Subject: Locking air cylinder for lifting and clamping axes

We build pneumatic lifting, tilting and clamping axes, and we need a double-acting air cylinder with a built-in rod lock and a centre trunnion. The load has to stop anywhere in the stroke, and stay there when the air fails. We expect to use 1,500 a year. It is a middle-priced trade product.

The stroke is 100 mm, +1/0. The load is 50 kg on its own guides. At 0.5 MPa we want a theoretical outward thrust of twice its weight. It moves at up to 0.4 m/s, or at 1 m/s with 8 kg of light tooling, and the cylinder must cushion both at each end. The lock must hold 1,370 N in either direction and release at 0.3 MPa or less. A fitter must be able to free it without air, using a hand tool, but must not be able to leave it unlocked.

Supply is filtered air without oil, up to 1.0 MPa, with a proof pressure of 1.5 MPa. The surroundings are at -10 to 60 °C.

Our bearings take 15 e8 journals, 16 mm long, 95 mm over the shoulders and 127 mm over the tips. Apart from the journals, nothing on the body may stand out beyond the shoulders. The rod end is M18 x 1.5 male, 35 mm long with its run-out. The main ports take R 3/8 taper fittings and the release port R 1/4, all on top. Retracted, the cylinder may be 370 mm long overall, and it may weigh 4.5 kg.

Our works has lathes, machining centres, grinders, saws, presses and welding. Regular suppliers cover castings, forgings, extrusions, sheet metal, mouldings, springs, seals, heat treatment and plating.

**Design reasoning**

**Thrust sets the bore**

The load weighs 50 x 9.81 = 490 N, so the thrust must be about 980 N at 0.5 MPa. A 40 mm bore gives 628 N. A 50 mm bore gives 1,963 mm² x 0.5 = 982 N, and 1,964 N at 1.0 MPa. A 63 mm bore would only add mass and air use. The M18 rod thread needs a rod a little larger, so the rod is 20 mm. That leaves 825 N inward.

**Holding without air**

Closing both ports won't hold the load. At mid-stroke and 0.5 MPa the trapped air has a stiffness of about 43 N/mm, so a 490 N change in load moves the rod 11 mm, and leakage then lets it creep. The rod itself has to be gripped, by a spring, with air only to release it.

The simplest grip is a spring-loaded ring sliding on a tapered collet. With a half angle of 5.7° and friction of 0.1 it multiplies the spring force by 5. Holding 1,370 N at a lining friction of 0.25 takes 5.5 kN of grip, so 1.1 kN of spring. At 0.3 MPa the release piston would be 73 mm across. The block would grow by about 11 mm and push the adjusters past the trunnion shoulders. The taper would also be on the edge of sticking.

Balls between ring and collet solve both problems. They roll half as far as the ring travels, so the 1:5 cone gives 20 to 1. The brake spring gives 44 mm x 10 N/mm = 440 N. Less 25 N of seal drag, this makes 8.3 kN, or 415 N on each of 20 balls. The rows have 9 and 10 mm balls, so that both touch the same cone. Taper ring and shoe holder are bearing steel at 60 HRC, because the balls would dent anything softer.

The holder is a slit sleeve with a phenolic lining moulded into it. After rolling losses and the holder's own stiffness I estimate 7.6 kN on the rod when new, and 6.3 kN with 0.1 mm worn off. At friction 0.25 that holds 1,900 N and 1,580 N. The holder is trapped between the rod bush and a guide sleeve, so it holds both ways, with 0.3 mm of end play.

**Letting go, by air and by hand**

An annular piston, 58 mm outside and 26 mm inside, pushes the ring forward against the spring. Its 2,111 mm² give 528 N at 0.25 MPa, against 486 N of springs at their strongest and 25 N of drag. As the cone draws back, the holder springs open by 0.08 mm on the diameter; the ball cage stops on the cover after 0.5 mm, and the cone moves on.

For release without air, a hardened cam behind this piston turns 45° by spanner and lifts it 2.2 mm; the lining is free after 0.8 mm. The cam stops 40° short of dead centre, so the brake spring turns it back when the spanner is let go. The lobe pushes 18.5 mm off the axis, and the piston's bush is 18 mm long. It would jam only with friction above 18 / (2 x 18.5) = 0.49.

**One stack on tie rods**

The lock forms the cylinder's front end, in two blocks 54 mm long. The front cover holds spring, taper ring and rod bush. The rod cover is release cylinder, cam bearing and tube end in one. A separate clamp bolted to a plain cylinder would need one more cover and one more set of bolts.

Studs and tie rods stand on a 52 mm square. This leaves 0.8 mm between the front cover's stud holes and its widest groove, so the lock fills the 72 mm block.

The trunnion must not load the tube, whose wall is 2.5 mm. Welded journals would distort the bore, and a clamp ring would rely on friction against 1,964 N. A yoke held between nuts on the tie rods is positive, and its 55.5 mm bore clears the 55 mm tube. Continuous tie rods would need some 118 mm of thread to bring the nuts up to the yoke. I split them there, and 17 mm long nuts both clamp the yoke and join the rods. Each journal takes 982 N at 8 mm from its shoulder: 7.9 N m, or 24 MPa.

**Stopping at the ends**

The piston is 19.5 mm thick between spigots 120 mm apart, which gives 100.5 mm of travel. Over the last 17 mm a sleeve enters a urethane lip seal, and the trapped air leaves past an adjustable needle. Stopping 4 J takes 235 N over that length. With 982 N still driving, the mean cushion pressure is 1,217 N / 1,433 mm² = 0.85 MPa, or 1.19 MPa when the load comes down and its weight drives too. The peaks are higher, and must still be worked out against the 1.5 MPa proof pressure. The seal lifts for the return stroke.

**Materials and processes at 1,500 a year**

- **Covers:** gravity die-cast A356, aged to T6 and machined. A pressure die costs too much at this volume and risks pores beside the air passages. Milling from solid wastes about half of the block. The rod cover is hard anodised under its paint, because seals and cam run in it.
- **Yoke:** sand-cast ductile iron, bored and turned.
- **Tube:** drawn 6063, fine-bored and hard anodised.
- **Rod:** C45, ground and hard chromed.
- **Pistons, bushes, sleeves and needles:** turned from bar or tube. Taper ring, shoe holder and cam are also hardened and ground.
- **Tie rods and studs:** wire with rolled M8 threads. At 1.0 MPa each tie rod takes 491 N, or 13 MPa in its thread, besides tightening.
- **Ball cage:** moulded acetal, since twenty pockets would be slow to mill.
- **Bought:** seals, balls, snap rings, standard nuts and washers, magnet ring, filter, dust caps, and a 3/8 regulator, not in the model yet, that is to be packed loose for the host's supply line. The magnet lets the host fit switches. There are no cables; hoses and valves belong to the host.

**Assembly and service**

The cam goes into the rod cover from inside, then the guide sleeve and release piston. Balls, cage and lined holder are loaded into the taper ring. A press holds this pack down on the brake spring in the front cover while a keeper ring is fitted. The cover then goes on by hand, and can later come off without the spring flying out. With air on the release port the rod is passed through; tube, tie rods, yoke and head cover follow. The rod seal can be changed from the tube's side without opening the lock.

**Check against the brief**

- Outward thrust at 0.5 MPa: met, 982 N against 981 N, before seal friction.
- Stroke: met, 100.5 mm against 100 to 101; the four lengths that set it may stray by 0.12 mm each.
- Stopping anywhere: to be tested. With the ports vented, a worn lock has 1,580 - 490 = 1,090 N to brake 4 J, which takes 3.7 mm.
- Hold of 1,370 N both ways: to be tested. The estimate is 1,580 N worn, and it rests on the friction of a greased rod.
- Release at 0.3 MPa: met. 511 N / 2,111 mm² = 0.24 MPa; at 0.3 MPa drag could reach 147 N.
- Hand release: to be tested. I estimate 6 N m on the spanner, and 3.9 N m of return torque against 1.4 N m of friction.
- Cushioning of 4 J: missed at 1.0 MPa, and at 0.5 MPa when full pressure drives the load down, as its weight adds 490 x 0.017 = 8.3 J; the lowering port then needs a reduced pressure, as in the circuit below. Otherwise to be tested at 0.5 MPa; I expect about 5 J there and less above it, and at 1 m/s the rod group's own 0.9 kg uses 0.45 J of it. At 1.0 MPa the mean cushion pressure would be 2,199 N / 1,433 mm² = 1.53 MPa, above the proof pressure. So each cylinder is to come with a regulator, set to 0.5 MPa, that goes ahead of the host's main valve; it is one more part to buy, and caps the thrust at 982 N, which the buyer has yet to accept. At 1 m/s it must pass 1.96 l/s x 6 x 60 = 706 l/min of free air, hence its 3/8 size. The release port is fed from ahead of it, so that a dip in pressure doesn't close the lock.
- Speed of 1 m/s: to be tested. The 8 mm ways then carry air at about 39 m/s.
- Proof pressure: to be tested, for the cast covers above all. The tube sees only 1.5 x 50 / (2 x 2.5) = 15 MPa.
- -10 to 60 °C: to be tested; seals are nitrile and urethane.
- Air without oil: to be tested. The seals run on grease alone, and the shoe wipes some off the rod.
- Journals, rod end and ports: met. The journals are 14.96 mm (15 e8: 14.941 to 14.968) and (127 - 95) / 2 = 16 mm long, the rod end M18 x 1.5 and 35 mm long. The ports, all on top, are parallel Rp 3/8 and 1/4 threads, which seal on R taper fittings.
- Nothing beyond the shoulders: met. A fully opened needle reaches 44 mm from the axis, against 47.5 mm.
- Length: met, 334.5 mm from rod nut to rear boss, against 370 mm.
- Mass: met, 3.8 kg against 4.5 kg, without the loose regulator: rod group 0.9, lock 1.4, yoke 0.5, tube and head cover 0.45, tie rods and nuts 0.5.
- Cost: not costed; suppliers' prices are needed before release.

Some weak spots remain. At 1.0 MPa the piston pushes harder than the lock's rating, so the host must balance or vent the pressures when it locks. With the weight pushing too, 982 + 490 = 1,472 N passes the rating already at 0.5 MPa, so the host's valves must do this at every pressure, and must bring back the pressure that carries the load before the lock opens, or the load drops. The instructions must give the circuit for a rod that points up: the main valve feeds both ports in its middle position, and a second regulator, with a check valve for the returning air, holds the retract port to (982 - 490) / 1,649 mm² = 0.30 MPa, which balances the load. The release port has a valve of its own, which vents it when the air fails; pressure switches on both main ports let it open again only once they are back at these pressures. An axis that hangs otherwise needs its own pressures. Locking and unlocking on that circuit must be tried with 50 kg on the rod before release. Without air only the lock carries the load, so the load must be propped before a fitter turns the cam. The lock doesn't stop the rod from turning; it must be held by its flats when a clevis is fitted. A load that reverses takes up the holder's 0.3 mm of end play. The small balls press on their track with an estimated 4.1 GPa, just under the 4.2 GPa of ISO 76, and reach that without the seal drag. The load on the hardest-pressed ball must still be worked out; if it is over, or the brake spring is made stronger, the lock needs more or larger balls.

design.py (build123d, millimetres) builds the pieces and their assembly, and ends with product, the parts list, where each made piece names the folder of its shop programs. Its other words: bodies: what moves as one, the first standing still; joins: how the copies of a body hold; joints: a tree, each at 0 in the pose drawn; after: joints that move first; holds_by: the pair that keeps a setting, or hand, or load; loose: taken away before the rest moves; flexible: thin and springy; stops: copies that meet at the end of a range; followers: pushed along until they touch; springs: their two ends; order: each copy with the way it comes from, and how far; show: about six seconds of the product at work; stands: false if it is held, hung or bolted down; mounted: what a wall, door or bench holds; comes_out: pulls right out; pushed: stays until it is moved on; part_of: the larger machine; in_place: wound, tied or threaded where it sits; carries: the load of its use; yearly: how many are made in a year; spec: the ratings, loads, sizes and flows of such a product; drives: what moves each axis; tools: tool points with their payload. Part 1 of 2:

FILE: design.py
"""Air cylinder with rod lock and centre trunnion: bore 50, stroke 100, 1.0 MPa.

Every piece has its own axis along Z. Pieces on the rod's axis have +Z toward the head cover,
+Y toward the ports and -X toward the cam and needles. Turned contours are lists of
(diameter, z) or (diameter, z, chamfer); a groove is (root diameter, z, width).
"""
from math import atan, cos, degrees, hypot, radians, sin, tan

from build123d import *


# ---------------------------------------------------------------- main sizes
BORE, STROKE, ROD = 50, 100, 20
TRAVEL = STROKE + 0.5       # cover to cover: the middle of the stroke's tolerance, +1/0
TUBE_OD, TUBE_L = 55, 130
FRONT_L, LOCK_L, HEAD_L = 54, 108, 30
SEAM_W, SEAM_R, HEAD_W, HEAD_R, DRAFT = 72, 8, 70, 9, 1
TIE_SQUARE, TIE_HOLE = 52, 8.5
STUD_HOLE = 8.4     # ISO 273 fine, where the studs pass the keeper ring's groove
RECESS_DEEP, RECESS_R, RECESS_DRAFT, RECESS_BLEND = 7.5, 9, 3, 1        # room for an 18 mm socket
PILOT_D, PILOT_L, REAR_BOSS_L, BOSS_BLEND = 40, 10, 7, 1.5
COLLAR_D, CAST_EDGE = 56, 0.8
SPIGOT_L, GASKET_ROOT, GASKET_W, GASKET_LAND = 5, 47.6, 2, 1.5      # tube spigots and their O-ring grooves
RUN, SLIP, PRESS = 0.06, 0.1, 0.07      # on the diameter: running play, slip play, interference of IT7 seats
BUSH_CLOSING = 0.05                     # a bush's bore is turned so much larger, and closes by it when pressed in
EDGE, LEAD = 0.3, 0.5                   # broken edge, lead-in
POINT = 140                             # drill point

# Threads: (major diameter, pitch, tap drill)
M8, M8_FINE, M12_FINE, M14_FINE, M18_FINE = (8, 1.25, 6.8), (8, 1, 7), (12, 1, 11), (14, 1.5, 12.5), (18, 1.5, 16.5)
PIPE_1_8, PIPE_1_4, PIPE_3_8 = (9.728, 0.907, 8.6), (13.157, 1.337, 11.5), (16.662, 1.337, 15)

# ---------------------------------------------------------------- trunnion yoke
YOKE_W, YOKE_T, YOKE_R, YOKE_BLEND = 74, 22, 9, 8
YOKE_BAND, YOKE_BEVEL = 13, 18          # fettled band round the rim, and the slope on each side of it
YOKE_BORE = TUBE_OD + 0.5
SHOULDER_D, SHOULDER_SPAN, SHOULDER_ROOT = 20, 95, 21.5
JOURNAL_D, JOURNAL_SPAN = 14.96, 127    # 15 e8
CENTRE_D, CENTRE_ANGLE = 4, 60
AXIS_Z = YOKE_W / 2

# Stations along the rod, from the front face
HEAD_X = LOCK_L + TUBE_L
YOKE_X = LOCK_L + TUBE_L / 2

# ---------------------------------------------------------------- ports, needles, cam: (across, along its cover)
BREATHER_AT, RELEASE_PORT_AT, RETRACT_PORT_AT, EXTEND_PORT_AT = (-15, 20), (-13, 22), (12, 41), (0, 14)
CAM_AT = (-10, RELEASE_PORT_AT[1])
# Heights of the tap's tip over the axis: past its lead each port has the 11.4 of full thread that ISO 7-1 asks
PORT_TAPPED, RELEASE_TAPPED, TAP_ROOM = 20.5, 17, 2.5
MAIN_WAY, MAIN_WAY_END = 8, 3
CUSHION_BORE, CUSHION_SEAL_OD, CUSHION_SEAL_W, CUSHION_LIP = 28, 34, 5, 2
BYPASS_D, BYPASS_R = 2.5, 20.3
NEEDLE_SEAT_D, NEEDLE_SEAT, NEEDLE_BORE = 3, 18, 9      # the seat's edge lies 18 from the axis
NEEDLE_GUIDE_SEAT, NEEDLE_GUIDE_L, NEEDLE_NOSE = 27.5, 8, 2.5       # five turns in the cover: 15 MPa when tightened to 5 N m
NEEDLE_TAPPED = NEEDLE_GUIDE_SEAT + 1.6
NEEDLE_LIFT, NEEDLE_TRAVEL = 1, 2.5     # set one turn open
NEEDLE_END, NEEDLE_COLLAR, NEEDLE_RELIEF = 23.5, (2.8, 7), 2        # along the needle from its seat line
SLOT_W, SLOT_DEEP = 1, 1.5
NEEDLE_TIP = [(1.8, -3), (3.8, 2), (3.8, NEEDLE_COLLAR[0]), (NEEDLE_BORE - SLIP, NEEDLE_COLLAR[0], EDGE),
              (NEEDLE_BORE - SLIP, NEEDLE_COLLAR[1])]
NEEDLE_STEM = [(M8_FINE[0], NEEDLE_COLLAR[1]), (M8_FINE[0], NEEDLE_END - 0.7), (M8_FINE[0] - 1.4, NEEDLE_END)]
NEEDLE_GROOVE, NEEDLE_NECK = (6.6, 4, 2), (6.6, NEEDLE_COLLAR[1], NEEDLE_RELIEF)
NEEDLE_GUIDE_OUTSIDE = [(10.8, 0), (10.8, NEEDLE_NOSE), (M12_FINE[0], NEEDLE_NOSE + 0.6),
                        (M12_FINE[0], NEEDLE_GUIDE_L - EDGE), (M12_FINE[0] - 2 * EDGE, NEEDLE_GUIDE_L)]

BREATHER_L, BREATHER_TOP, SOCKET_AF, SOCKET_DEEP = 11, 40.5, 5, 4
BREATHER_HOLE, FILTER_D, FILTER_T, FILTER_PRESS = 3, 6, 2, 0.09
BREATHER_OUTSIDE = [(8.5, 0), (PIPE_1_8[0], 0.6), (PIPE_1_8[0], BREATHER_L - 0.6), (8.5, BREATHER_L)]

# ---------------------------------------------------------------- lock
# Wedge: the balls roll on the 1:5 cone, so the holder closes 0.05 for each 1 of the ring's travel, 20 to 1.
# The spring's 440 N, less 25 N of seal drag, give 8.3 kN at most: 415 N a ball, 4.1 GPa under the small ones (ISO 76: 4.2).
# Grip: after rolling loss and the holder's own spring, 7.6 kN reach the rod, and 6.3 kN with 0.1 worn off and the weakest spring.
# The lining has a friction of 0.35 dry and 0.25 on the greased rod: it holds 1,900 N new and 1,580 N worn, for 1,370 N rated.
# Release: 2,111 mm2 give 528 N at 0.25 MPa, against 486 N of both springs at their strongest and 25 N of drag; it grips again at 0.20 MPa.
# Ring travel: the shoe opens in 0.8 forward; backward 0.6 go to elastic squeeze, 2 to wear, 0.5 to tolerances, and 0.4 is spare.
RELEASE_BORE, GUIDE_D, RELEASE_TRAVEL, CAGE_TRAVEL, WEAR_TRAVEL = 58, 26, 2.5, 0.5, 3.5
CHAMBER_D, CHAMBER_FLOOR, STOP_D, STOP_X = 61.5, 10, 35, 19     # the chamber clears the brake spring, which swells under load
REGISTER_D, REGISTER_L, ROD_CLEAR = 62, 3, 20.5
BUSH_OD, BUSH_L = 25, 21
WIPER_MOUTH, WIPER_GROOVE = 24, (28, -8, 4)
DAMPER_ID, DAMPER_OD, DAMPER_T = STOP_D - 1, 48, 3        # stretched onto the stop, and captive under the taper ring
HOLDER_OD, HOLDER_L, HOLDER_LIP_D, HOLDER_LIP, HOLDER_SLIT = 26, 27, 22, 1.5, 3.5
HOLDER_OPENING = 0.08       # holder and shoe are drawn closed on the rod; released, they spring open by so much on the diameter
HOLDER_END_PLAY = 0.3       # five lengths of 0.05 each way lie in its stack
SHOE_OD, SHOE_L = 23.5, HOLDER_L - 2 * HOLDER_LIP
WIPING_D, WIPING_W, WIPING_PITCH = 21, 1, 9         # three grooves take the grease that the shoe wipes off
TAPER, BALLS, SMALL_BALL, LARGE_BALL = degrees(atan(1 / 10)), 10, 9, 10
RETAINER_AF, RETAINER_OD, RETAINER_RIM_D, RETAINER_FLANGE_D, RETAINER_L = 31, 40, 41.5, 46, 23.5
POCKET_PLAY, POCKET_SINK, POCKET_NECK = 0.3, 0.2, 3.5         # the pockets' seats lie deeper than the balls of a worn lock
# The rib stands in the holder's slit, which never closes on it. When the locked rod is twisted, it turns cage and taper ring on the brake spring
RIB_W, RIB_FOOT_W, RIB_CLEAR = 2, 12, 0.4       # its foot begins just clear of the holder
RETAINER_X = STOP_X + CAGE_TRAVEL
SMALL_ROW = 6.5
LARGE_ROW = SMALL_ROW + (LARGE_BALL - SMALL_BALL) / 2 / tan(radians(TAPER / 2))
BALL_ROWS = [(SMALL_BALL, SMALL_ROW), (LARGE_BALL, LARGE_ROW)]
BALL_WIRE = 0.8
BALL_RING_ZS = (SMALL_ROW - SMALL_BALL / 2, LARGE_ROW + LARGE_BALL / 2)     # the rings lie outside the rows, half a wire over the balls
SPRING_OD, SPRING_WIRE, SPRING_COILS, SPRING_FREE, SPRING_L = 59.5, 4.5, 2.5, 74, 30
RING_X = CHAMBER_FLOOR + DAMPER_T + RELEASE_TRAVEL
RING_OD, RING_REAR_D, RING_L, RING_FLANGE_D, RING_FLANGE_T, RING_MOUTH, CONE_L = 49.5, 52, 39.5, 61, 3, 47, 23.5
RING_FLANGE_Z = CHAMBER_FLOOR + SPRING_L - RING_X
CONE_SMALL = (HOLDER_OD + SMALL_BALL * (1 + 1 / cos(radians(TAPER)))
              - 2 * (RETAINER_X + SMALL_ROW - RING_X) * tan(radians(TAPER)))
CONE_LARGE = CONE_SMALL + 2 * CONE_L * tan(radians(TAPER))
SNAP_T, SNAP_W, SNAP_SLOT, SNAP_GAP = 1.5, 2.3, 1.6, 5      # snap rings of the series SB
STOP_RING_GROOVE = (48.2, 36.4, SNAP_SLOT)      # SB 47; keeps the ball cage in the taper ring
STOP_RING_X = RING_X + STOP_RING_GROOVE[1] + SNAP_SLOT - SNAP_T
# The keeper ring catches the taper ring's flange, so that the brake spring stays shut in when the front cover is taken off
KEEPER_X = CHAMBER_FLOOR + SPRING_L + RING_FLANGE_T + WEAR_TRAVEL
KEEPER_GROOVE = (63.5, KEEPER_X + SNAP_T - SNAP_SLOT, SNAP_SLOT)        # SB 62
CUP_W, CUP_GROOVE_W = 4, 4.5        # U-cup seals
RELEASE_X, RELEASE_T, RELEASE_HUB_D, RELEASE_HUB_L = RING_X + RING_L, 9, 37, 5
RELEASE_SKIRT_D, RELEASE_END = 31.5, 20.5
# The preload spring stands round the release piston's hub and pushes the balls into the cone. It works between 10 and 16 long,
# with 3.3 N at the least: four times the weight of the ball cage
PRELOAD_OD, PRELOAD_WIRE, PRELOAD_COILS, PRELOAD_FREE = 41, 1.5, 1.5, 22
PRELOAD_X = RETAINER_X + RETAINER_L
PRELOAD_L = RELEASE_X - PRELOAD_X
RELEASE_BUSH_OD, RELEASE_BUSH_L = 29, 18        # as long as the cam pushes off centre
RELEASE_OUTER_GROOVE, RELEASE_INNER_GROOVE = (50, 2.2, CUP_GROOVE_W), (32, -3.5, CUP_GROOVE_W)
# In the rod cover, from the seam
RELEASE_FLOOR, POCKET_FLOOR, GUIDE_FLOOR = 14, 27, 35.5
POCKET_W, POCKET_DROP, POCKET_R, GUIDE_SEAT = 41, 2, 4.5, 32        # the pocket's lower side drops for the cam's heel
ROD_COVER_L = LOCK_L - FRONT_L
ROD_BLOCK_L = ROD_COVER_L - 1
GUIDE_X = STOP_X + HOLDER_L + HOLDER_END_PLAY
GUIDE_L, GUIDE_HEAD_L = FRONT_L + GUIDE_FLOOR - GUIDE_X, GUIDE_FLOOR - POCKET_FLOOR
GUIDE_GROOVE = (29.6, GUIDE_L - 3.4, 2)
ROD_SEAL_GROOVE, ROD_SEAL_LIP_D = (26, GUIDE_L - 6, CUP_GROOVE_W), 21.5

# ---------------------------------------------------------------- manual release cam, along its shaft from the pocket's wall
# A lever that stops 40 degrees short of its dead centre. At FREE the brake spring turns it back with 3.9 N m against 1.4 N m of
# friction, so the lock grips as soon as the spanner is let go. It turns with 6 N m; its seal neck and both stops bear 12 N m.
CAM_D, CAM_L, CAM_AF, CAM_HEAD_D, CAM_FLATS_L, CAM_TURN = 8, 23, 5.5, 7, 5.5, 45
LOBE_T, LOBE_FRONT, LOBE_HEEL, LOBE_NOSE, LOBE_ROUND, CAM_LIFT = 4, 5.5, 6, 4.5, 8, 2.2
LOBE_BACK = POCKET_FLOOR - CAM_AT[1]
LOBE_REACH = FRONT_L + CAM_AT[1] - RELEASE_X - RELEASE_T + CAM_LIFT         # forward of the shaft, at FREE
LOBE_L = LOBE_NOSE + (LOBE_REACH - LOBE_NOSE - (LOBE_FRONT - LOBE_NOSE) * cos(radians(CAM_TURN))) / sin(radians(CAM_TURN))
CAM_MOUTH, CAM_MOUTH_ANGLE = 9.2, 60        # lead-in for the O-ring, on the pocket's side
DISC_D, DISC_T, DISC_HOLE, DISC_SEAT, DISC_SEAT_D = 18, 1.5, 8.3, 34.5, 18.3
TICK_FROM, TICK_TO, TICK_W, TICK_DEEP = 5.8, 8.3, 0.3, 0.3
CLIP_T = 0.8
CAM_SEAL_GROOVE = (5.6, 5, 2)
CAM_CLIP_GROOVE = (7.6, DISC_SEAT + DISC_T - POCKET_W / 2 + 0.2, 0.9)       # DIN 471, 8 mm shaft; 0.3 of end play
CAM_JOURNAL = [(CAM_D - RUN, 0), (CAM_D - RUN, CAM_L - CAM_FLATS_L - EDGE), (CAM_D - RUN - 2 * EDGE, CAM_L - CAM_FLATS_L)]
CAM_HEAD = [(CAM_HEAD_D, CAM_L - CAM_FLATS_L), (CAM_HEAD_D, CAM_L - EDGE), (CAM_HEAD_D - 2 * EDGE, CAM_L)]

# ---------------------------------------------------------------- piston and rod
# Piston, its grooves and the cushion sleeves
PISTON_D, PISTON_RIM, PISTON_RELIEF = 49.4, 36, 0.5
PISTON_T = TUBE_L - 2 * SPIGOT_L - TRAVEL
PISTON_X = HEAD_X - SPIGOT_L - PISTON_T
PISTON_SEAL_GROOVE, MAGNET_GROOVE, WEAR_GROOVE = (42, 2.3, 4), (41, 7.8, 4), (47, 13.2, 4.6)
PISTON_INNER_GROOVE = (16.4, 9, 2)
WEAR_GAP, SIDE_PLAY = 2, 0.1
# Each cushion acts over 17 and takes 5 J at 0.5 MPa: 50 kg at 0.45 m/s, or 10 kg at 1 m/s. More needs the host's shock absorber.
SLEEVE_D, SLEEVE_L, SLEEVE_NOSE, SLEEVE_TAPER = 26, 22, 23.5, 3
REAR_CUSHION_FLOOR = 34
ROD_OUT, ROD_THREAD_L, ROD_RUN_OUT, ROD_AF, ROD_FLATS_L = 58, 35, 3, 18, 9
ROD_GROUND, ROD_PLATED = ROD - 0.07, ROD - 0.03     # 20 f8 with its chrome
ROD_SHOULDER = ROD_OUT + PISTON_X - SLEEVE_L
ROD_TAIL, ROD_TAIL_THREAD = 80, 19
PISTON_NUT_AF, PISTON_NUT_T = 21, 12.8      # ISO 8673, M14 x 1.5
ROD_L = ROD_SHOULDER + ROD_TAIL
ROD_NUT_AF, ROD_NUT_T, ROD_NUT_PROUD = 27, 11, 1.5
TAIL_D = M14_FINE[0]
ROD_FRONT = [(M18_FINE[0] - 2, 0), (M18_FINE[0], 1), (M18_FINE[0], ROD_THREAD_L), (ROD_GROUND, ROD_THREAD_L + 1.7)]
ROD_REAR = [(ROD_GROUND, ROD_SHOULDER - EDGE), (ROD_GROUND - 2 * EDGE, ROD_SHOULDER), (TAIL_D - 0.03, ROD_SHOULDER),
            (TAIL_D - 0.03, ROD_L - 1), (TAIL_D - 2, ROD_L)]

# ---------------------------------------------------------------- tie rods, nuts, label
TIE_SHANK = 7.14    # 9/32 inch wire, the pitch diameter of the rolled M8 threads
TIE_ENGAGED, TIE_TAPPED, TIE_DRILLED = 14, 16.5, 20
NUT_AF, NUT_T, THIN_NUT_T = 13, 6.8, 4      # ISO 4032 and ISO 4035, M8
YOKE_NUT_AF, SHORT_NUT_L, LONG_NUT_L = 12, 6.5, 17      # small hexagon of JIS B 1181
WASHER_T, PISTON_WASHER_T = 2, 3        # DIN 127
STUD_OUT, TIE_OUT, THREAD_SHOWING = 12, 5, 5
STUD_L, STUD_THREADS = STUD_OUT + FRONT_L + TIE_ENGAGED, (22, TIE_ENGAGED)
SHORT_NUT_X, LONG_NUT_X = YOKE_X - YOKE_T / 2 - SHORT_NUT_L, YOKE_X + YOKE_T / 2
TIE_GAP = 1     # front and rear rods meet in the middle of the long nuts
FRONT_TIE_X, REAR_TIE_X = FRONT_L + ROD_BLOCK_L - TIE_ENGAGED, LONG_NUT_X + (LONG_NUT_L + TIE_GAP) / 2
FRONT_TIE_L, REAR_TIE_L = REAR_TIE_X - TIE_GAP - FRONT_TIE_X, HEAD_X + HEAD_L + TIE_OUT - REAR_TIE_X
FRONT_TIE_THREADS = (TIE_ENGAGED, FRONT_TIE_X + FRONT_TIE_L - SHORT_NUT_X + THREAD_SHOWING)
REAR_TIE_THREADS = (LONG_NUT_X + LONG_NUT_L - REAR_TIE_X + THREAD_SHOWING, 18)
LABEL_X, LABEL_L, LABEL_ARC, LABEL_T, LABEL_R = 117, 36, 46, 0.2, 1.5

# ---------------------------------------------------------------- head cover, from the tube's end
FLANGE_Z, PAD_Z, PAD_TIP_W, PAD_ROOT_W, NEEDLE_PAD_D = 7, 2, 32, 38, 16
HEAD_PARTING = HEAD_L - RECESS_DEEP


# ================================================================ sketches and features that pieces share
def chamfered(contour):
    """The contour's plain points, with each corner that has a chamfer cut off."""
    points = []
    for k, (d, z, *size) in enumerate(contour):
        for other in (contour[k - 1], contour[(k + 1) % len(contour)]) if size else ():
            share = size[0] / hypot((other[0] - d) / 2, other[1] - z)
            points.append((d + (other[0] - d) * share, z + (other[1] - z) * share))
        if not size:
            points.append((d, z))
    return points


def half_section(contour, plane=Plane.XY):
    """The closed contour as a sketch, ready to revolve about the plane's normal."""
    with BuildSketch(Plane(plane.origin, plane.x_dir, -plane.y_dir)) as sketch:
        with BuildLine():
            Polyline([(d / 2, z) for d, z in chamfered(contour)], close=True)
        make_face()
    return sketch.sketch


def ring_section(inner, outer, z, length):
    return half_section([(inner, z), (outer, z), (outer, z + length), (inner, z + length)])


def plain_round(d, length, chamfer_size):
    """A cylinder's contour with both ends chamfered; a negative chamfer opens a bore's mouths."""
    return [(d - 2 * chamfer_size, 0), (d, abs(chamfer_size)), (d, length - abs(chamfer_size)), (d - 2 * chamfer_size, length)]


def cut_groove(groove, surface):
    """A groove from the round face of diameter surface down to its root."""
    root, z, width = groove
    revolve(ring_section(root, surface + (1 if surface > root else -1), z, width), Axis.Z, mode=Mode.SUBTRACT)


def cut_bore(contour, plane=Plane.XY):
    """A stepped hole along the plane's normal."""
    closed = [(0, contour[0][1])] * (contour[0][0] > 0) + contour + [(0, contour[-1][1])] * (contour[-1][0] > 0)
    revolve(half_section(closed, plane), Axis(plane.origin, plane.z_dir), mode=Mode.SUBTRACT)


def drill_point(d, angle=POINT):
    return d / 2 / tan(radians(angle / 2))


def square(width, radius, z):
    with BuildSketch(Plane.XY.offset(z)) as sketch:
        RectangleRounded(width, width, radius)
    return sketch.sketch


TIES = [(x * TIE_SQUARE / 2, y * TIE_SQUARE / 2) for x, y in ((-1, 1), (1, 1), (1, -1), (-1, -1))]
OUTSIDE = SEAM_W / 2 + 1


def cut_recesses(floor, way, depth=RECESS_DEEP):
    """Four open corner recesses for the end nuts."""
    size, grow = 4 * RECESS_R, depth * tan(radians(RECESS_DRAFT))
    pitch = TIE_SQUARE - 2 * RECESS_R + size
    mouth = square(size + 2 * grow, RECESS_R + grow, floor + way * depth).face()
    with BuildPart() as recess:
        extrude(-mouth if way > 0 else mouth, depth, taper=RECESS_DRAFT)
        fillet(recess.edges().group_by(Axis.Z)[::way][0], RECESS_BLEND)
    with GridLocations(pitch, pitch, 2, 2):
        add(recess.part, mode=Mode.SUBTRACT)


def cut_tie_holes(d=TIE_HOLE):
    with Locations(*TIES):
        Cylinder(d / 2, 2 * LOCK_L, mode=Mode.SUBTRACT)


def cut_port(at, thread, tapped=PORT_TAPPED, way=False):
    """A pipe thread in the top face; a main port has a drilled way under it."""
    major, _, core = thread
    floor = tapped - TAP_ROOM
    drilled = [(0, MAIN_WAY_END - drill_point(MAIN_WAY)), (MAIN_WAY, MAIN_WAY_END), (MAIN_WAY, floor)] if way else []
    cut_bore([*drilled, (core, floor), (core, tapped), (major, tapped), (major, OUTSIDE)], Plane((at[0], 0, at[1]), (1, 0, 0), (0, 1, 0)))


def side_plane(height, z):
    return Plane((0, height, z), (0, 0, 1), (-1, 0, 0))


def cut_needle_seat(z, spigot_end):
    """Seat, seal bore and guide thread of a cushion needle, and the bypass that reaches it from the tube."""
    major, _, core = M12_FINE
    cut_bore([(NEEDLE_SEAT_D, ROD / 2), (NEEDLE_SEAT_D, NEEDLE_SEAT), (NEEDLE_BORE, NEEDLE_SEAT),
              (NEEDLE_BORE, NEEDLE_GUIDE_SEAT, EDGE), (core, NEEDLE_GUIDE_SEAT), (core, NEEDLE_TAPPED),
              (major, NEEDLE_TAPPED), (major, OUTSIDE)], side_plane(0, z))
    with Locations((-BYPASS_R, 0, (z + spigot_end) / 2)):
        Cylinder(BYPASS_D / 2, abs(z - spigot_end), mode=Mode.SUBTRACT)


# ================================================================ covers, tube and yoke
PILOT = [(PILOT_D - 2, -PILOT_L), (PILOT_D, 1 - PILOT_L), (PILOT_D, 0)]
WIPER_BORE = [(WIPER_MOUTH + 2 * LEAD, -PILOT_L), (WIPER_MOUTH, LEAD - PILOT_L), (WIPER_MOUTH, sum(WIPER_GROOVE[1:])),
              (ROD_CLEAR, sum(WIPER_GROOVE[1:]))]
REGISTER_FLOOR = CHAMBER_FLOOR + SPRING_L - RELEASE_TRAVEL - 1      # this bore also takes the keeper ring and the taper ring's flange


def front_block(stock=0):
    """The cast outside; stock is what the casting has more on each end face."""
    with BuildPart() as block:
        extrude(-square(SEAM_W, SEAM_R, FRONT_L + stock).face(), FRONT_L + 2 * stock, taper=DRAFT)
        cut_recesses(RECESS_DEEP, -1, RECESS_DEEP + stock)
    return block.part


def make_front_cover():
    block = front_block()
    with BuildPart() as cover:
        add(block)
        chamfer(cover.edges().group_by(Axis.Z)[-1], EDGE)
        chamfer(cover.edges().group_by(Axis.Z)[0].sort_by(SortBy.LENGTH)[-4:], LEAD)
        revolve(half_section([(0, -PILOT_L), *PILOT, (0, 0)]), Axis.Z)
        # Wiper mouth, bush seat, retainer stop, spring chamber and register
        cut_bore([*WIPER_BORE, (ROD_CLEAR, STOP_X - BUSH_L), (BUSH_OD, STOP_X - BUSH_L),
                  (BUSH_OD, STOP_X, EDGE), (STOP_D, STOP_X, LEAD), (STOP_D, CHAMBER_FLOOR), (CHAMBER_D, CHAMBER_FLOOR),
                  (CHAMBER_D, REGISTER_FLOOR), (REGISTER_D, REGISTER_FLOOR), (REGISTER_D, FRONT_L - LEAD),
                  (REGISTER_D + 2 * LEAD, FRONT_L)])
        cut_groove(WIPER_GROOVE, WIPER_MOUTH)
        cut_groove(KEEPER_GROOVE, REGISTER_D)
        cut_tie_holes(STUD_HOLE)
        cut_port(BREATHER_AT, PIPE_1_8)
    return cover.part


ROD_SPIGOT_END = ROD_COVER_L + SPIGOT_L
REGISTER = [(REGISTER_D - RUN - 2 * LEAD, -REGISTER_L), (REGISTER_D - RUN, LEAD - REGISTER_L), (REGISTER_D - RUN, 0)]
ROD_COVER_SPIGOT = [(COLLAR_D, ROD_BLOCK_L), (COLLAR_D, ROD_COVER_L), (BORE - SLIP, ROD_COVER_L),
                    (BORE - SLIP, ROD_SPIGOT_END - LEAD), (BORE - SLIP - 2 * LEAD, ROD_SPIGOT_END)]
RELEASE_CYLINDER = [(RELEASE_BORE + 1.2, -REGISTER_L), (RELEASE_BORE, 1.5 - REGISTER_L), (RELEASE_BORE, RELEASE_FLOOR)]
GUIDE_SEAT_BORE = [(GUIDE_SEAT + 1, POCKET_FLOOR), (GUIDE_SEAT, POCKET_FLOOR + 1), (GUIDE_SEAT, GUIDE_FLOOR)]
# Open to the guide sleeve's end: the rod seal is changed, and the sleeve pressed out, from the tube's side
FRONT_CUSHION = [(CUSHION_BORE, GUIDE_FLOOR), (CUSHION_BORE, ROD_SPIGOT_END - LEAD), (CUSHION_BORE + 2 * LEAD, ROD_SPIGOT_END)]
CAM_MOUTH_L = (CAM_MOUTH - CAM_D) / 2 * tan(radians(CAM_MOUTH_ANGLE))
FRONT_GASKET_GROOVE = (GASKET_ROOT, ROD_COVER_L + GASKET_LAND, GASKET_W)
REAR_GASKET_GROOVE = (GASKET_ROOT, -GASKET_LAND - GASKET_W, GASKET_W)
FRONT_CUSHION_GROOVE = (CUSHION_SEAL_OD, ROD_SPIGOT_END - CUSHION_LIP - CUSHION_SEAL_W, CUSHION_SEAL_W)
REAR_CUSHION_GROOVE = (CUSHION_SEAL_OD, CUSHION_LIP - SPIGOT_L, CUSHION_SEAL_W)


def make_rod_cover():
    with BuildPart() as cover:
        extrude(square(SEAM_W, SEAM_R, 0), ROD_BLOCK_L, taper=DRAFT)
        chamfer(cover.edges().group_by(Axis.Z)[-1], LEAD)
        chamfer(cover.edges().group_by(Axis.Z)[0], EDGE)
        revolve(half_section([(0, -REGISTER_L), *REGISTER, (0, 0)]), Axis.Z)
        revolve(half_section([(0, ROD_BLOCK_L), *ROD_COVER_SPIGOT, (0, ROD_SPIGOT_END)]), Axis.Z)
        # Release cylinder, cam pocket, guide seat and cushion bore
        cut_bore(RELEASE_CYLINDER)
        with BuildSketch(Plane.XY.offset(RELEASE_FLOOR)), Locations((0, -POCKET_DROP / 2)):
            RectangleRounded(POCKET_W, POCKET_W + POCKET_DROP, POCKET_R)
        extrude(amount=POCKET_FLOOR - RELEASE_FLOOR, mode=Mode.SUBTRACT)
        cut_bore(GUIDE_SEAT_BORE + FRONT_CUSHION)
        cut_groove(FRONT_CUSHION_GROOVE, CUSHION_BORE)
        cut_groove(FRONT_GASKET_GROOVE, BORE)
        # Blind M8 threads: studs in front, tie rods behind
        tapped = [(M8[0], 0), (M8[0], TIE_TAPPED), (M8[2], TIE_TAPPED), (M8[2], TIE_DRILLED), (0, TIE_DRILLED + drill_point(M8[2]))]
        for x, y in TIES:
            cut_bore(tapped, Plane((x, y, 0), z_dir=(0, 0, 1)))
            cut_bore(tapped, Plane((x, y, ROD_BLOCK_L), z_dir=(0, 0, -1)))
        cut_port(RELEASE_PORT_AT, PIPE_1_4, RELEASE_TAPPED)
        cut_port(RETRACT_PORT_AT, PIPE_3_8, way=True)
        cut_needle_seat(RETRACT_PORT_AT[1], ROD_SPIGOT_END)
        cut_bore([(CAM_MOUTH, POCKET_W / 2), (CAM_D, POCKET_W / 2 + CAM_MOUTH_L), (CAM_D, DISC_SEAT), (DISC_SEAT_D, DISC_SEAT),
                  (DISC_SEAT_D, OUTSIDE)], side_plane(*CAM_AT))
    return cover.part


HEAD_SPIGOT = [(BORE - SLIP - 2 * LEAD, -SPIGOT_L), (BORE - SLIP, LEAD - SPIGOT_L), (BORE - SLIP, 0)]
REAR_CUSHION = [(CUSHION_BORE + 2 * LEAD, -SPIGOT_L), (CUSHION_BORE, LEAD - SPIGOT_L), (CUSHION_BORE, REAR_CUSHION_FLOOR)]


def head_block():
    with BuildPart() as block:
        # Flange, port pad and needle pad share the drafted sides
        extrude(square(2 * OUTSIDE, 1, FLANGE_Z), HEAD_PARTING - FLANGE_Z)
        with BuildSketch(Plane.XZ) as pad:
            Polygon((-PAD_ROOT_W / 2, FLANGE_Z), (-PAD_TIP_W / 2, PAD_Z), (PAD_TIP_W / 2, PAD_Z), (PAD_ROOT_W / 2, FLANGE_Z), align=None)
            fillet(pad.vertices().group_by(Axis.Y)[0], 3)
        extrude(amount=-OUTSIDE)
        with BuildSketch(side_plane(0, EXTEND_PORT_AT[1])):
            Circle(NEEDLE_PAD_D / 2)
        extrude(amount=OUTSIDE)
        extrude(-square(HEAD_W, HEAD_R, HEAD_PARTING).face(), HEAD_PARTING, taper=DRAFT, mode=Mode.INTERSECT)
        front_edges = block.edges().filter_by_position(Axis.Z, 0, FLANGE_Z + SLIP)
        fillet(front_edges.filter_by(lambda edge: edge.center().length > COLLAR_D / 2), CAST_EDGE)
        extrude(square(HEAD_W, HEAD_R, HEAD_PARTING), RECESS_DEEP, taper=DRAFT)
        cut_recesses(HEAD_PARTING, 1)
        fillet(block.edges().group_by(Axis.Z)[-1].sort_by(SortBy.LENGTH)[-4:], CAST_EDGE)
        # Collar with its root blend, and the rear boss
        revolve(half_section([(0, 0), (COLLAR_D, 0), (COLLAR_D + 0.6, FLANGE_Z - 1), (COLLAR_D + 2.6, FLANGE_Z), (0, FLANGE_Z)]), Axis.Z)
        with BuildSketch(Plane.XY.offset(HEAD_L)):
            Circle(PILOT_D / 2)
        extrude(amount=REAR_BOSS_L, taper=RECESS_DRAFT)
        fillet(block.faces().filter_by(GeomType.CONE).sort_by(Axis.Z)[-1].edges().filter_by(GeomType.CIRCLE), BOSS_BLEND)
    return block.part


def make_head_cover():
    block = head_block()
    with BuildPart() as cover:
        add(block)
        revolve(half_section([(0, -SPIGOT_L), *HEAD_SPIGOT, (0, 0)]), Axis.Z)
        cut_bore(REAR_CUSHION)
        cut_groove(REAR_CUSHION_GROOVE, CUSHION_BORE)
        cut_groove(REAR_GASKET_GROOVE, BORE)
        cut_tie_holes()
        cut_port(EXTEND_PORT_AT, PIPE_3_8, way=True)
        cut_needle_seat(EXTEND_PORT_AT[1], -SPIGOT_L)
    return cover.part


TUBE_INSIDE = [(BORE + 1.2, 0), (BORE, 1.2), (BORE, TUBE_L - 1.2), (BORE + 1.2, TUBE_L)]


def make_tube():
    with BuildPart() as tube:
        revolve(half_section([(TUBE_OD, 0), *TUBE_INSIDE, (TUBE_OD, TUBE_L)]), Axis.Z)
    return tube.part


JOURNAL = [(JOURNAL_D, SHOULDER_SPAN / 2), (JOURNAL_D, JOURNAL_SPAN / 2 - 1), (JOURNAL_D - 2, JOURNAL_SPAN / 2)]
JOURNAL_PLANES = [Plane((0, 0, 0), (0, 1, 0), (way, 0, 0)) for way in (1, -1)]


def yoke_block(stock=0):
    """The cast frame and shoulders; stock is what the casting has more on each face."""
    with BuildPart() as block:
        extrude(square(YOKE_W, YOKE_R, 0), YOKE_BAND / 2, taper=DRAFT)
        extrude(block.faces().sort_by(Axis.Z)[-1], (YOKE_T - YOKE_BAND) / 2 + stock, taper=YOKE_BEVEL)
        fillet(block.edges().filter_by_position(Axis.Z, YOKE_BAND / 2 - SLIP, YOKE_BAND / 2 + SLIP), YOKE_BLEND)
        mirror(about=Plane.XY)
        shoulder = [(0, YOKE_W / 2 - 3), (SHOULDER_ROOT, YOKE_W / 2 - 3), (SHOULDER_ROOT, YOKE_W / 2 + LEAD),
                    (SHOULDER_D, YOKE_W / 2 + 2), (SHOULDER_D, SHOULDER_SPAN / 2), (0, SHOULDER_SPAN / 2)]
        for plane in JOURNAL_PLANES:
            revolve(half_section(shoulder, plane), Axis.X)
    return block.part


def make_yoke():
    block = yoke_block()
    with BuildPart() as yoke:
        add(block)
        for plane in JOURNAL_PLANES:
            revolve(half_section([(0, SHOULDER_SPAN / 2), *JOURNAL, (CENTRE_D, JOURNAL_SPAN / 2),
                                  (0, JOURNAL_SPAN / 2 - drill_point(CENTRE_D, CENTRE_ANGLE))], plane), Axis.X)
        cut_bore([(YOKE_BORE + 2 * LEAD, 0), (YOKE_BORE, LEAD), (YOKE_BORE, YOKE_T)], Plane.XY.offset(-YOKE_T / 2))
        cut_tie_holes()
    return yoke.part


def threaded_rod(length, threads):
    """Wire with an M8 thread rolled on each end."""
    with BuildPart() as rod:
        revolve(half_section([(0, 0), (M8[0], 0, LEAD), (M8[0], threads[0]), (TIE_SHANK, threads[0]), (TIE_SHANK, length - threads[1]),
                              (M8[0], length - threads[1]), (M8[0], length, LEAD), (0, length)]), Axis.Z)
    return rod.part


def make_stud():
    return threaded_rod(STUD_L, STUD_THREADS)


def make_front_tie_rod():
    return threaded_rod(FRONT_TIE_L, FRONT_TIE_THREADS)


def make_rear_tie_rod():
    return threaded_rod(REAR_TIE_L, REAR_TIE_THREADS)


def nut_contour(flats, height):
    corners = flats / cos(radians(30)) + 0.1
    drop = (corners - flats + 0.2) / 2 * tan(radians(30))
    return [(flats - 0.2, 0), (corners, drop), (corners, height - drop), (flats - 0.2, height)]


def make_nut(thread, flats, height):
    with BuildPart() as nut:
        with BuildSketch():
            RegularPolygon(flats / 2, 6, major_radius=False)
        extrude(amount=height)
        revolve(half_section([(thread[0], 0), *nut_contour(flats, height), (thread[0], height)]), Axis.Z, mode=Mode.INTERSECT)
    return nut.part


def make_long_nut():
    return make_nut(M8, YOKE_NUT_AF, LONG_NUT_L)


def make_label():
    with BuildPart() as label:
        revolve(ring_section(TUBE_OD, TUBE_OD + 2 * LABEL_T, 0, LABEL_L), Axis.Z, LABEL_ARC)
        fillet(label.edges().group_by(SortBy.LENGTH)[0], LABEL_R)
    return label.part


# ================================================================ rod and piston
def make_piston_rod():
    with BuildPart() as rod:
        revolve(half_section([(0, 0), *ROD_FRONT, *ROD_REAR, (CENTRE_D, ROD_L), (0, ROD_L - drill_point(CENTRE_D, CENTRE_ANGLE))]), Axis.Z)
        with BuildSketch(Plane.XY.offset(ROD_THREAD_L)):        # spanner flats
            with GridLocations(ROD_AF + ROD, 0, 2, 1):
                Rectangle(ROD, ROD)
        extrude(amount=ROD_FLATS_L, mode=Mode.SUBTRACT)
    return rod.part


PISTON_OUTSIDE = [(PISTON_RIM, 0), (PISTON_RIM + 1, PISTON_RELIEF), (PISTON_D, PISTON_RELIEF, EDGE),
                  (PISTON_D, PISTON_T - PISTON_RELIEF, EDGE), (PISTON_RIM + 1, PISTON_T - PISTON_RELIEF), (PISTON_RIM, PISTON_T)]
PISTON_INSIDE = plain_round(TAIL_D, PISTON_T, -LEAD)


def make_piston():
    """Its raised middle meets the covers and leaves the bypass holes open."""
    with BuildPart() as piston:
        revolve(half_section(PISTON_OUTSIDE + PISTON_INSIDE[::-1]), Axis.Z)
        for groove in (PISTON_SEAL_GROOVE, MAGNET_GROOVE, WEAR_GROOVE):
            cut_groove(groove, PISTON_D)
        cut_groove(PISTON_INNER_GROOVE, TAIL_D)
    return piston.part


SLEEVE_OUTSIDE = [(SLEEVE_D - 2 * EDGE, 0), (SLEEVE_D, EDGE), (SLEEVE_D, SLEEVE_L - SLEEVE_TAPER), (SLEEVE_NOSE, SLEEVE_L)]
SLEEVE_INSIDE = plain_round(TAIL_D, SLEEVE_L, -LEAD)


def make_cushion_sleeve():
    with BuildPart() as sleeve:
        revolve(half_section(SLEEVE_OUTSIDE + SLEEVE_INSIDE[::-1]), Axis.Z)
    return sleeve.part


def split_ring(inner, outer, width, gap):
    with BuildPart() as ring:
        with BuildSketch():
            Circle(outer / 2)
            Circle(inner / 2, mode=Mode.SUBTRACT)
            Rectangle(outer, gap, align=(Align.MIN, Align.CENTER), mode=Mode.SUBTRACT)
        extrude(amount=width)
    return ring.part


def make_wear_ring():
    return split_ring(WEAR_GROOVE[0], BORE - SLIP, WEAR_GROOVE[2] - 2 * SIDE_PLAY, WEAR_GAP)


BUSH_OUTSIDE = plain_round(BUSH_OD + PRESS, BUSH_L, LEAD)
BUSH_INSIDE = plain_round(ROD + 0.02 + BUSH_CLOSING, BUSH_L, -EDGE)     # 20 H8 once it is pressed in


def make_rod_bush():
    with BuildPart() as bush:
        revolve(half_section(BUSH_OUTSIDE + BUSH_INSIDE[::-1]), Axis.Z)
    return bush.part


# ================================================================ lock
GUIDE_OUTSIDE = [(GUIDE_D - 1.2, 0), (GUIDE_D - RUN, 1.5), (GUIDE_D - RUN, GUIDE_L - GUIDE_HEAD_L),
                 (GUIDE_SEAT + PRESS, GUIDE_L - GUIDE_HEAD_L, EDGE), (GUIDE_SEAT + PRESS, GUIDE_GROOVE[1] + 1)]
# The land that goes in first is a pilot, so that it doesn't score the bore where the O-ring seals
GUIDE_PILOT = [(GUIDE_SEAT - RUN, GUIDE_GROOVE[1] + 1), (GUIDE_SEAT - RUN, GUIDE_L - LEAD), (GUIDE_SEAT - 1, GUIDE_L)]
GUIDE_INSIDE = [(ROD_CLEAR + 2 * EDGE, 0), (ROD_CLEAR, EDGE), (ROD_CLEAR, ROD_SEAL_GROOVE[1] + 1), (ROD_SEAL_LIP_D, ROD_SEAL_GROOVE[1] + 1),
                (ROD_SEAL_LIP_D, GUIDE_L - LEAD), (ROD_SEAL_LIP_D + 2 * LEAD, GUIDE_L)]


def make_guide_sleeve():
    """Carries the release piston, houses the rod seal and backs the shoe holder."""
    with BuildPart() as guide:
        revolve(half_section(GUIDE_OUTSIDE + GUIDE_PILOT + GUIDE_INSIDE[::-1]), Axis.Z)
        cut_groove(GUIDE_GROOVE, GUIDE_SEAT)
        cut_groove(ROD_SEAL_GROOVE, ROD_CLEAR)
    return guide.part


RELEASE_D, RELEASE_HOLE = RELEASE_BORE - 0.2, GUIDE_D + 0.2
RELEASE_FRONT = [(RELEASE_HUB_D - 2 * EDGE, -RELEASE_HUB_L), (RELEASE_HUB_D, EDGE - RELEASE_HUB_L), (RELEASE_HUB_D, 0),
                 (RELEASE_D - 2 * LEAD, 0), (RELEASE_D, LEAD)]
RELEASE_REAR = [(RELEASE_D, RELEASE_T - LEAD), (RELEASE_D - 2 * LEAD, RELEASE_T), (RELEASE_SKIRT_D, RELEASE_T),
                (RELEASE_SKIRT_D, RELEASE_END - EDGE), (RELEASE_SKIRT_D - 2 * EDGE, RELEASE_END)]
RELEASE_INSIDE = [(RELEASE_HOLE + 2 * EDGE, -RELEASE_HUB_L), (RELEASE_HOLE, EDGE - RELEASE_HUB_L),
                  (RELEASE_HOLE, RELEASE_END - RELEASE_BUSH_L), (RELEASE_BUSH_OD, RELEASE_END - RELEASE_BUSH_L),
                  (RELEASE_BUSH_OD, RELEASE_END - EDGE), (RELEASE_BUSH_OD + 2 * EDGE, RELEASE_END)]


def make_release_piston():
    with BuildPart() as piston:
        revolve(half_section(RELEASE_FRONT + RELEASE_REAR + RELEASE_INSIDE[::-1]), Axis.Z)
        cut_groove(RELEASE_OUTER_GROOVE, RELEASE_D)
        cut_groove(RELEASE_INNER_GROOVE, RELEASE_HOLE)
    return piston.part


RELEASE_BUSH_OUTSIDE = plain_round(RELEASE_BUSH_OD + PRESS, RELEASE_BUSH_L, LEAD)
RELEASE_BUSH_INSIDE = plain_round(GUIDE_D + BUSH_CLOSING, RELEASE_BUSH_L, -EDGE)


def make_release_bush():
    with BuildPart() as bush:
        revolve(half_section(RELEASE_BUSH_OUTSIDE + RELEASE_BUSH_INSIDE[::-1]), Axis.Z)
    return bush.part


RING_FRONT = [(RING_OD - 2 * LEAD, 0), (RING_OD, LEAD), (RING_OD, RING_FLANGE_Z, EDGE), (RING_FLANGE_D, RING_FLANGE_Z, EDGE)]
RING_REAR = [(RING_FLANGE_D, RING_FLANGE_Z + RING_FLANGE_T), (RING_REAR_D, RING_FLANGE_Z + RING_FLANGE_T, LEAD),
             (RING_REAR_D, RING_L - EDGE), (RING_REAR_D - 2 * EDGE, RING_L)]
RING_CONE = [(CONE_SMALL, 0), (CONE_LARGE, CONE_L)]
RING_BORE = [(RING_MOUTH, CONE_L + LEAD), (RING_MOUTH, RING_L - LEAD), (RING_MOUTH + 2 * LEAD, RING_L)]


def make_taper_ring():
    with BuildPart() as ring:
        revolve(half_section(RING_FRONT + RING_REAR + (RING_CONE + RING_BORE)[::-1]), Axis.Z)
        cut_groove(STOP_RING_GROOVE, RING_MOUTH)
    return ring.part


HOLDER_GROOVE = (SHOE_OD, HOLDER_LIP, SHOE_L)


def cut_slit():
    Box(HOLDER_OD, HOLDER_SLIT, HOLDER_L, align=(Align.MIN, Align.CENTER, Align.MIN), mode=Mode.SUBTRACT)


def make_shoe_holder():
    """A slit sleeve: the balls close it, and its lips take the shoe's thrust."""
    with BuildPart() as holder:
        revolve(half_section(plain_round(HOLDER_OD, HOLDER_L, EDGE) + plain_round(HOLDER_LIP_D, HOLDER_L, -EDGE)[::-1]), Axis.Z)
        cut_groove(HOLDER_GROOVE, HOLDER_LIP_D)
        cut_slit()
    return holder.part


SHOE_BORE = [(WIPING_D, 0), (ROD_PLATED, 1), (ROD_PLATED, SHOE_L - 1), (WIPING_D, SHOE_L)]
WIPING_GROOVES = [(WIPING_D, (SHOE_L - WIPING_W) / 2 + k * WIPING_PITCH, WIPING_W) for k in (-1, 0, 1)]


def make_brake_shoe():
    """One lining, moulded into the holder from lip to lip and bored in it, with a lead-in for the rod at each end."""
    with BuildPart() as shoe:
        revolve(half_section([(SHOE_OD, 0), *SHOE_BORE, (SHOE_OD, SHOE_L)]), Axis.Z)
        for groove in WIPING_GROOVES:
            cut_groove(groove, ROD_PLATED)
        cut_slit()
    return shoe.part


BALL_STEP = 360 / BALLS
BALL_ANGLES = [k * BALL_STEP for k in range(BALLS)]
SLIT_ANGLE = 2.5 * BALL_STEP
RETAINER_RIM, RETAINER_FLANGE_Z = BALL_RING_ZS[0] - BALL_WIRE / 2, BALL_RING_ZS[1] + BALL_WIRE / 2
RETAINER_OUTSIDE = [(RETAINER_RIM_D, 0, LEAD), (RETAINER_RIM_D, RETAINER_RIM), (RETAINER_OD, RETAINER_RIM), (RETAINER_OD, RETAINER_FLANGE_Z),
                    (RETAINER_FLANGE_D, RETAINER_FLANGE_Z), (RETAINER_FLANGE_D, RETAINER_L)]
RIB_FLANK = [(SHOE_OD / 2, RIB_W / 2), (HOLDER_OD / 2 + RIB_CLEAR, RIB_W / 2), (RETAINER_AF / 2 + 1, RIB_FOOT_W / 2)]


def retainer_bore():
    """A flat under each pair of balls keeps the lips of their seats blunt."""
    with BuildPart() as bore:
        with BuildSketch():
            RegularPolygon(RETAINER_AF / 2, BALLS, major_radius=False, rotation=BALL_STEP / 2)
        extrude(amount=RETAINER_L, taper=DRAFT / 2)
    return bore.part


def retainer_blank():
    """Rim and flange back the ball rings, the flange seats the preload spring, and the rib keeps the holder's slit between two balls."""
    bore = retainer_bore()
    with BuildPart() as blank:
        revolve(half_section([(0, 0), *RETAINER_OUTSIDE, (0, RETAINER_L)]), Axis.Z)
        add(bore, mode=Mode.SUBTRACT)
        with BuildSketch(Plane.XY.offset(RETAINER_L)) as rib:
            Polygon(*[(r, -side) for r, side in RIB_FLANK], *RIB_FLANK[::-1], rotation=SLIT_ANGLE, align=None)
        extrude(-rib.sketch.face(), RETAINER_L, taper=DRAFT / 2)
    return blank.part

def ball_windows(count, play):
    """The pockets that one slide of the mould forms, along +X: count in each row.

    Their round seats end narrower than the balls, which can't drop through; necks take out the webs that would be too thin.
    """
    angles = [(k - (count - 1) / 2) * BALL_STEP for k in range(count)]
    small, large = ([Vector((HOLDER_OD + ball) / 2, 0, row).rotate(Axis.Z, a) - (POCKET_SINK, 0, 0) for a in angles] for ball, row in BALL_ROWS)
    with BuildPart() as windows:
        for ball, seats in ((SMALL_BALL, small), (LARGE_BALL, large)):
            radius = (ball + play) / 2
            for seat in seats:
                with BuildSketch(Plane(seat, (1, 0, 0), (0, -1, 0))) as pocket:
                    with BuildLine():
                        Polyline((0, radius), (ball, radius), (ball, 0), (-radius, 0))
                        RadiusArc((-radius, 0), (0, radius), radius)
                    make_face()
                revolve(pocket.sketch, Axis(seat, (1, 0, 0)))
        with Locations(*[(a + b) / 2 for a, b in zip(small, large)]):
            Box(1.5 * LARGE_BALL, POCKET_NECK, LARGE_ROW - SMALL_ROW)
        if count > 2:
            with Locations(large[1]):
                Box(1.5 * LARGE_BALL, large[2].Y - large[0].Y, POCKET_NECK)
    return windows.part


def make_ball_retainer(play=POCKET_PLAY):
    blank, wide, narrow = retainer_blank(), ball_windows(3, play), ball_windows(2, play)
    with BuildPart() as retainer:
        add(blank)
        for windows, start in ((wide, 0), (narrow, 90)):
            with PolarLocations(0, 2, start):
                add(windows, mode=Mode.SUBTRACT)
    return retainer.part


def coil_spring(outer, wire, length):
    with BuildPart() as spring:
        revolve(ring_section(outer - 2 * wire, outer, 0, length), Axis.Z)
    return spring.part


def make_brake_spring():
    return coil_spring(SPRING_OD, SPRING_WIRE, SPRING_L)


def make_preload_spring():
    return coil_spring(PRELOAD_OD, PRELOAD_WIRE, PRELOAD_L)


def make_damper():
    with BuildPart() as damper:
        revolve(ring_section(DAMPER_ID, DAMPER_OD, 0, DAMPER_T), Axis.Z)
    return damper.part


HEEL_ROOT = Vector(LOBE_BACK, -LOBE_BACK * tan(radians(CAM_TURN / 2)))
HEEL_TIP = Vector(LOBE_BACK, -LOBE_HEEL).rotate(Axis.Z, -CAM_TURN)


def lobe_outline():
    """The back rests on the pocket's floor at LOCK and the heel at FREE; the nose's lift rises all the way between them."""
    with BuildSketch() as lobe:
        with BuildLine():
            Polyline(HEEL_ROOT, (LOBE_BACK, LOBE_L), (-LOBE_FRONT, LOBE_L), (-LOBE_FRONT, HEEL_ROOT.Y), HEEL_TIP, close=True)
        make_face()
        fillet(lobe.vertices().group_by(Axis.Y)[-1].sort_by(Axis.X)[0], LOBE_NOSE)
        fillet(lobe.vertices().sort_by_distance(HEEL_ROOT)[0], LOBE_ROUND)
    return lobe.sketch


CAM_UNDERCUT = (CAM_D - 0.8, 0, 1.5)


def make_release_cam():
    with BuildPart() as cam:
        revolve(half_section([(0, 0), *CAM_JOURNAL, *CAM_HEAD, (0, CAM_L)]), Axis.Z)
        for groove in (CAM_UNDERCUT, CAM_SEAL_GROOVE, CAM_CLIP_GROOVE):
            cut_groove(groove, CAM_D)
        extrude(lobe_outline(), LOBE_T, dir=(0, 0, -1))
        with BuildSketch(Plane.XY.offset(CAM_L)):       # square for the spanner
            Circle(CAM_D)
            Rectangle(CAM_AF, CAM_AF, mode=Mode.SUBTRACT)
        extrude(amount=-CAM_FLATS_L, mode=Mode.SUBTRACT)
    return cam.part


TICK_ANGLES = (180, 180 + CAM_TURN)     # LOCK and FREE


def make_cam_washer():
    with BuildPart() as washer:
        revolve(ring_section(DISC_HOLE, DISC_D, 0, DISC_T), Axis.Z)
        with BuildSketch(Plane.XY.offset(DISC_T)):
            with PolarLocations((TICK_FROM + TICK_TO) / 2, 2, TICK_ANGLES[0], CAM_TURN, endpoint=True):
                Rectangle(TICK_TO - TICK_FROM, TICK_W)
        extrude(amount=-TICK_DEEP, mode=Mode.SUBTRACT)
    return washer.part


# ================================================================ needles and breather
def cut_slot(top):
    with Locations((0, 0, top)):
        Box(2 * NUT_AF, SLOT_W, 2 * SLOT_DEEP, mode=Mode.SUBTRACT)


def make_cushion_needle():
    with BuildPart() as needle:
        revolve(half_section([(0, NEEDLE_TIP[0][1]), *NEEDLE_TIP, *NEEDLE_STEM, (0, NEEDLE_END)]), Axis.Z)
        cut_groove(NEEDLE_GROOVE, NEEDLE_BORE)
        cut_groove(NEEDLE_NECK, M8_FINE[0])
        cut_slot(NEEDLE_END)
    return needle.part


def make_needle_guide():
    """Carries the needle's thread and stops its collar, so that it can't be screwed out under pressure."""
    with BuildPart() as guide:
        revolve(half_section([*NEEDLE_GUIDE_OUTSIDE, (M8_FINE[0], NEEDLE_GUIDE_L), (M8_FINE[0], 0)]), Axis.Z)
        cut_slot(NEEDLE_GUIDE_L)        # for a forked driver
    return guide.part


SOCKET_PILOT_FLOOR = BREATHER_L - SOCKET_DEEP - 1


def make_breather():
    with BuildPart() as breather:
        revolve(half_section([(0, 0), *BREATHER_OUTSIDE, (0, BREATHER_L)]), Axis.Z)
        cut_bore([(FILTER_D, 0), (FILTER_D, FILTER_T), (BREATHER_HOLE, FILTER_T), (BREATHER_HOLE, SOCKET_PILOT_FLOOR),
                  (SOCKET_AF - SLIP, SOCKET_PILOT_FLOOR), (SOCKET_AF - SLIP, BREATHER_L)])
        with BuildSketch(Plane.XY.offset(BREATHER_L)):
            RegularPolygon(SOCKET_AF / 2, 6, major_radius=False)
        extrude(amount=-SOCKET_DEEP, mode=Mode.SUBTRACT)
    return breather.part


# ================================================================ bought parts
def make_o_ring(bore, cord):
    with BuildPart() as ring:
        Torus((bore + cord) / 2, cord / 2)
    return ring.part


def make_ball(d):
    with BuildPart() as ball:
        Sphere(d / 2)
    return ball.part


def make_ball_ring():
    with BuildPart() as ring:
        with BuildSketch(Plane.XZ), Locations(((RETAINER_OD + BALL_WIRE) / 2, 0)):
            Circle(BALL_WIRE / 2)
        revolve(axis=Axis.Z, revolution_arc=355)
    return ring.part


SQUEEZE = 0.7       # on the diameter: lips are drawn free, into what they seal


def make_piston_seal():
    root = PISTON_SEAL_GROOVE[0]
    with BuildPart() as seal:
        with BuildSketch(Plane.XZ), Locations(((BORE + root) / 4, 0)):
            SlotOverall((BORE - root) / 2 + SQUEEZE, 3)
        revolve(axis=Axis.Z)
    return seal.part


LIGHT_SQUEEZE = 0.5     # the release piston's low-friction cups


def make_u_cup(inner, outer, on_piston=False, squeeze=SQUEEZE):
    """Its lips point to +Z, toward the pressure; its heel stands clear of the face that it runs on."""
    middle, heel = (inner + outer) / 2, (inner, outer - 0.2) if on_piston else (inner + 0.2, outer)
    lip = 0.27 * (outer - inner)
    with BuildPart() as seal:
        revolve(half_section([(heel[0], 0), (heel[1], 0), (outer + squeeze, CUP_W - 0.6), (middle + lip, CUP_W),
                              (middle, CUP_W / 2), (middle - lip, CUP_W), (inner - squeeze, CUP_W - 0.6)]), Axis.Z)
    return seal.part


def make_snap_ring(groove):
    return split_ring(groove[0] - 2 * SNAP_W, groove[0], SNAP_T, SNAP_GAP)


def make_wiper():
    outer, _, width = WIPER_GROOVE
    with BuildPart() as wiper:
        revolve(half_section([(ROD - SQUEEZE, -2), (ROD + 1, -2), (WIPER_MOUTH - 1, 0), (outer, 0), (outer + SQUEEZE, width - 0.6),
                              (outer - 2, width), (WIPER_MOUTH, width - 1), (ROD + 2, width), (ROD - SQUEEZE, width - 0.6), (ROD + 1, 0.5)]), Axis.Z)
    return wiper.part


def make_cushion_seal():
    """Its lip points to the piston: it shuts against the trapped air and lifts for the return stroke."""
    with BuildPart() as seal:
        revolve(half_section([(SLEEVE_D + 1, 0), (CUSHION_SEAL_OD + SQUEEZE, 0), (CUSHION_SEAL_OD + SQUEEZE, CUSHION_SEAL_W),
                              (CUSHION_SEAL_OD - 3, CUSHION_SEAL_W), (CUSHION_BORE + 2, 2), (CUSHION_BORE - 1, CUSHION_SEAL_W - 0.2),
                              (SLEEVE_D - SQUEEZE, CUSHION_SEAL_W - 0.8)]), Axis.Z)
    return seal.part


def make_circlip():
    """DIN 471, 8 x 0.8."""
    with BuildPart() as clip:
        with BuildSketch():
            with Locations((-0.3, 0)):
                Circle(5)
            with Locations((5.3, 0)), GridLocations(0, 3.6, 1, 2):
                RectangleRounded(3.6, 2.8, 1.2)
                Circle(0.6, mode=Mode.SUBTRACT)
            Circle(CAM_CLIP_GROOVE[0] / 2, mode=Mode.SUBTRACT)
            Rectangle(CAM_D, 0.9, align=(Align.MIN, Align.CENTER), mode=Mode.SUBTRACT)
        extrude(amount=CLIP_T)
    return clip.part


def make_filter():
    with BuildPart() as disc:
        Cylinder((FILTER_D + FILTER_PRESS) / 2, FILTER_T, align=(Align.CENTER, Align.CENTER, Align.MIN))
    return disc.part


CAP_T, CAP_DEEP = 1, 8
LARGE_CAP, SMALL_CAP = (20, 13.5, 5), (16.5, 9, 5)        # flange, hollow, tab
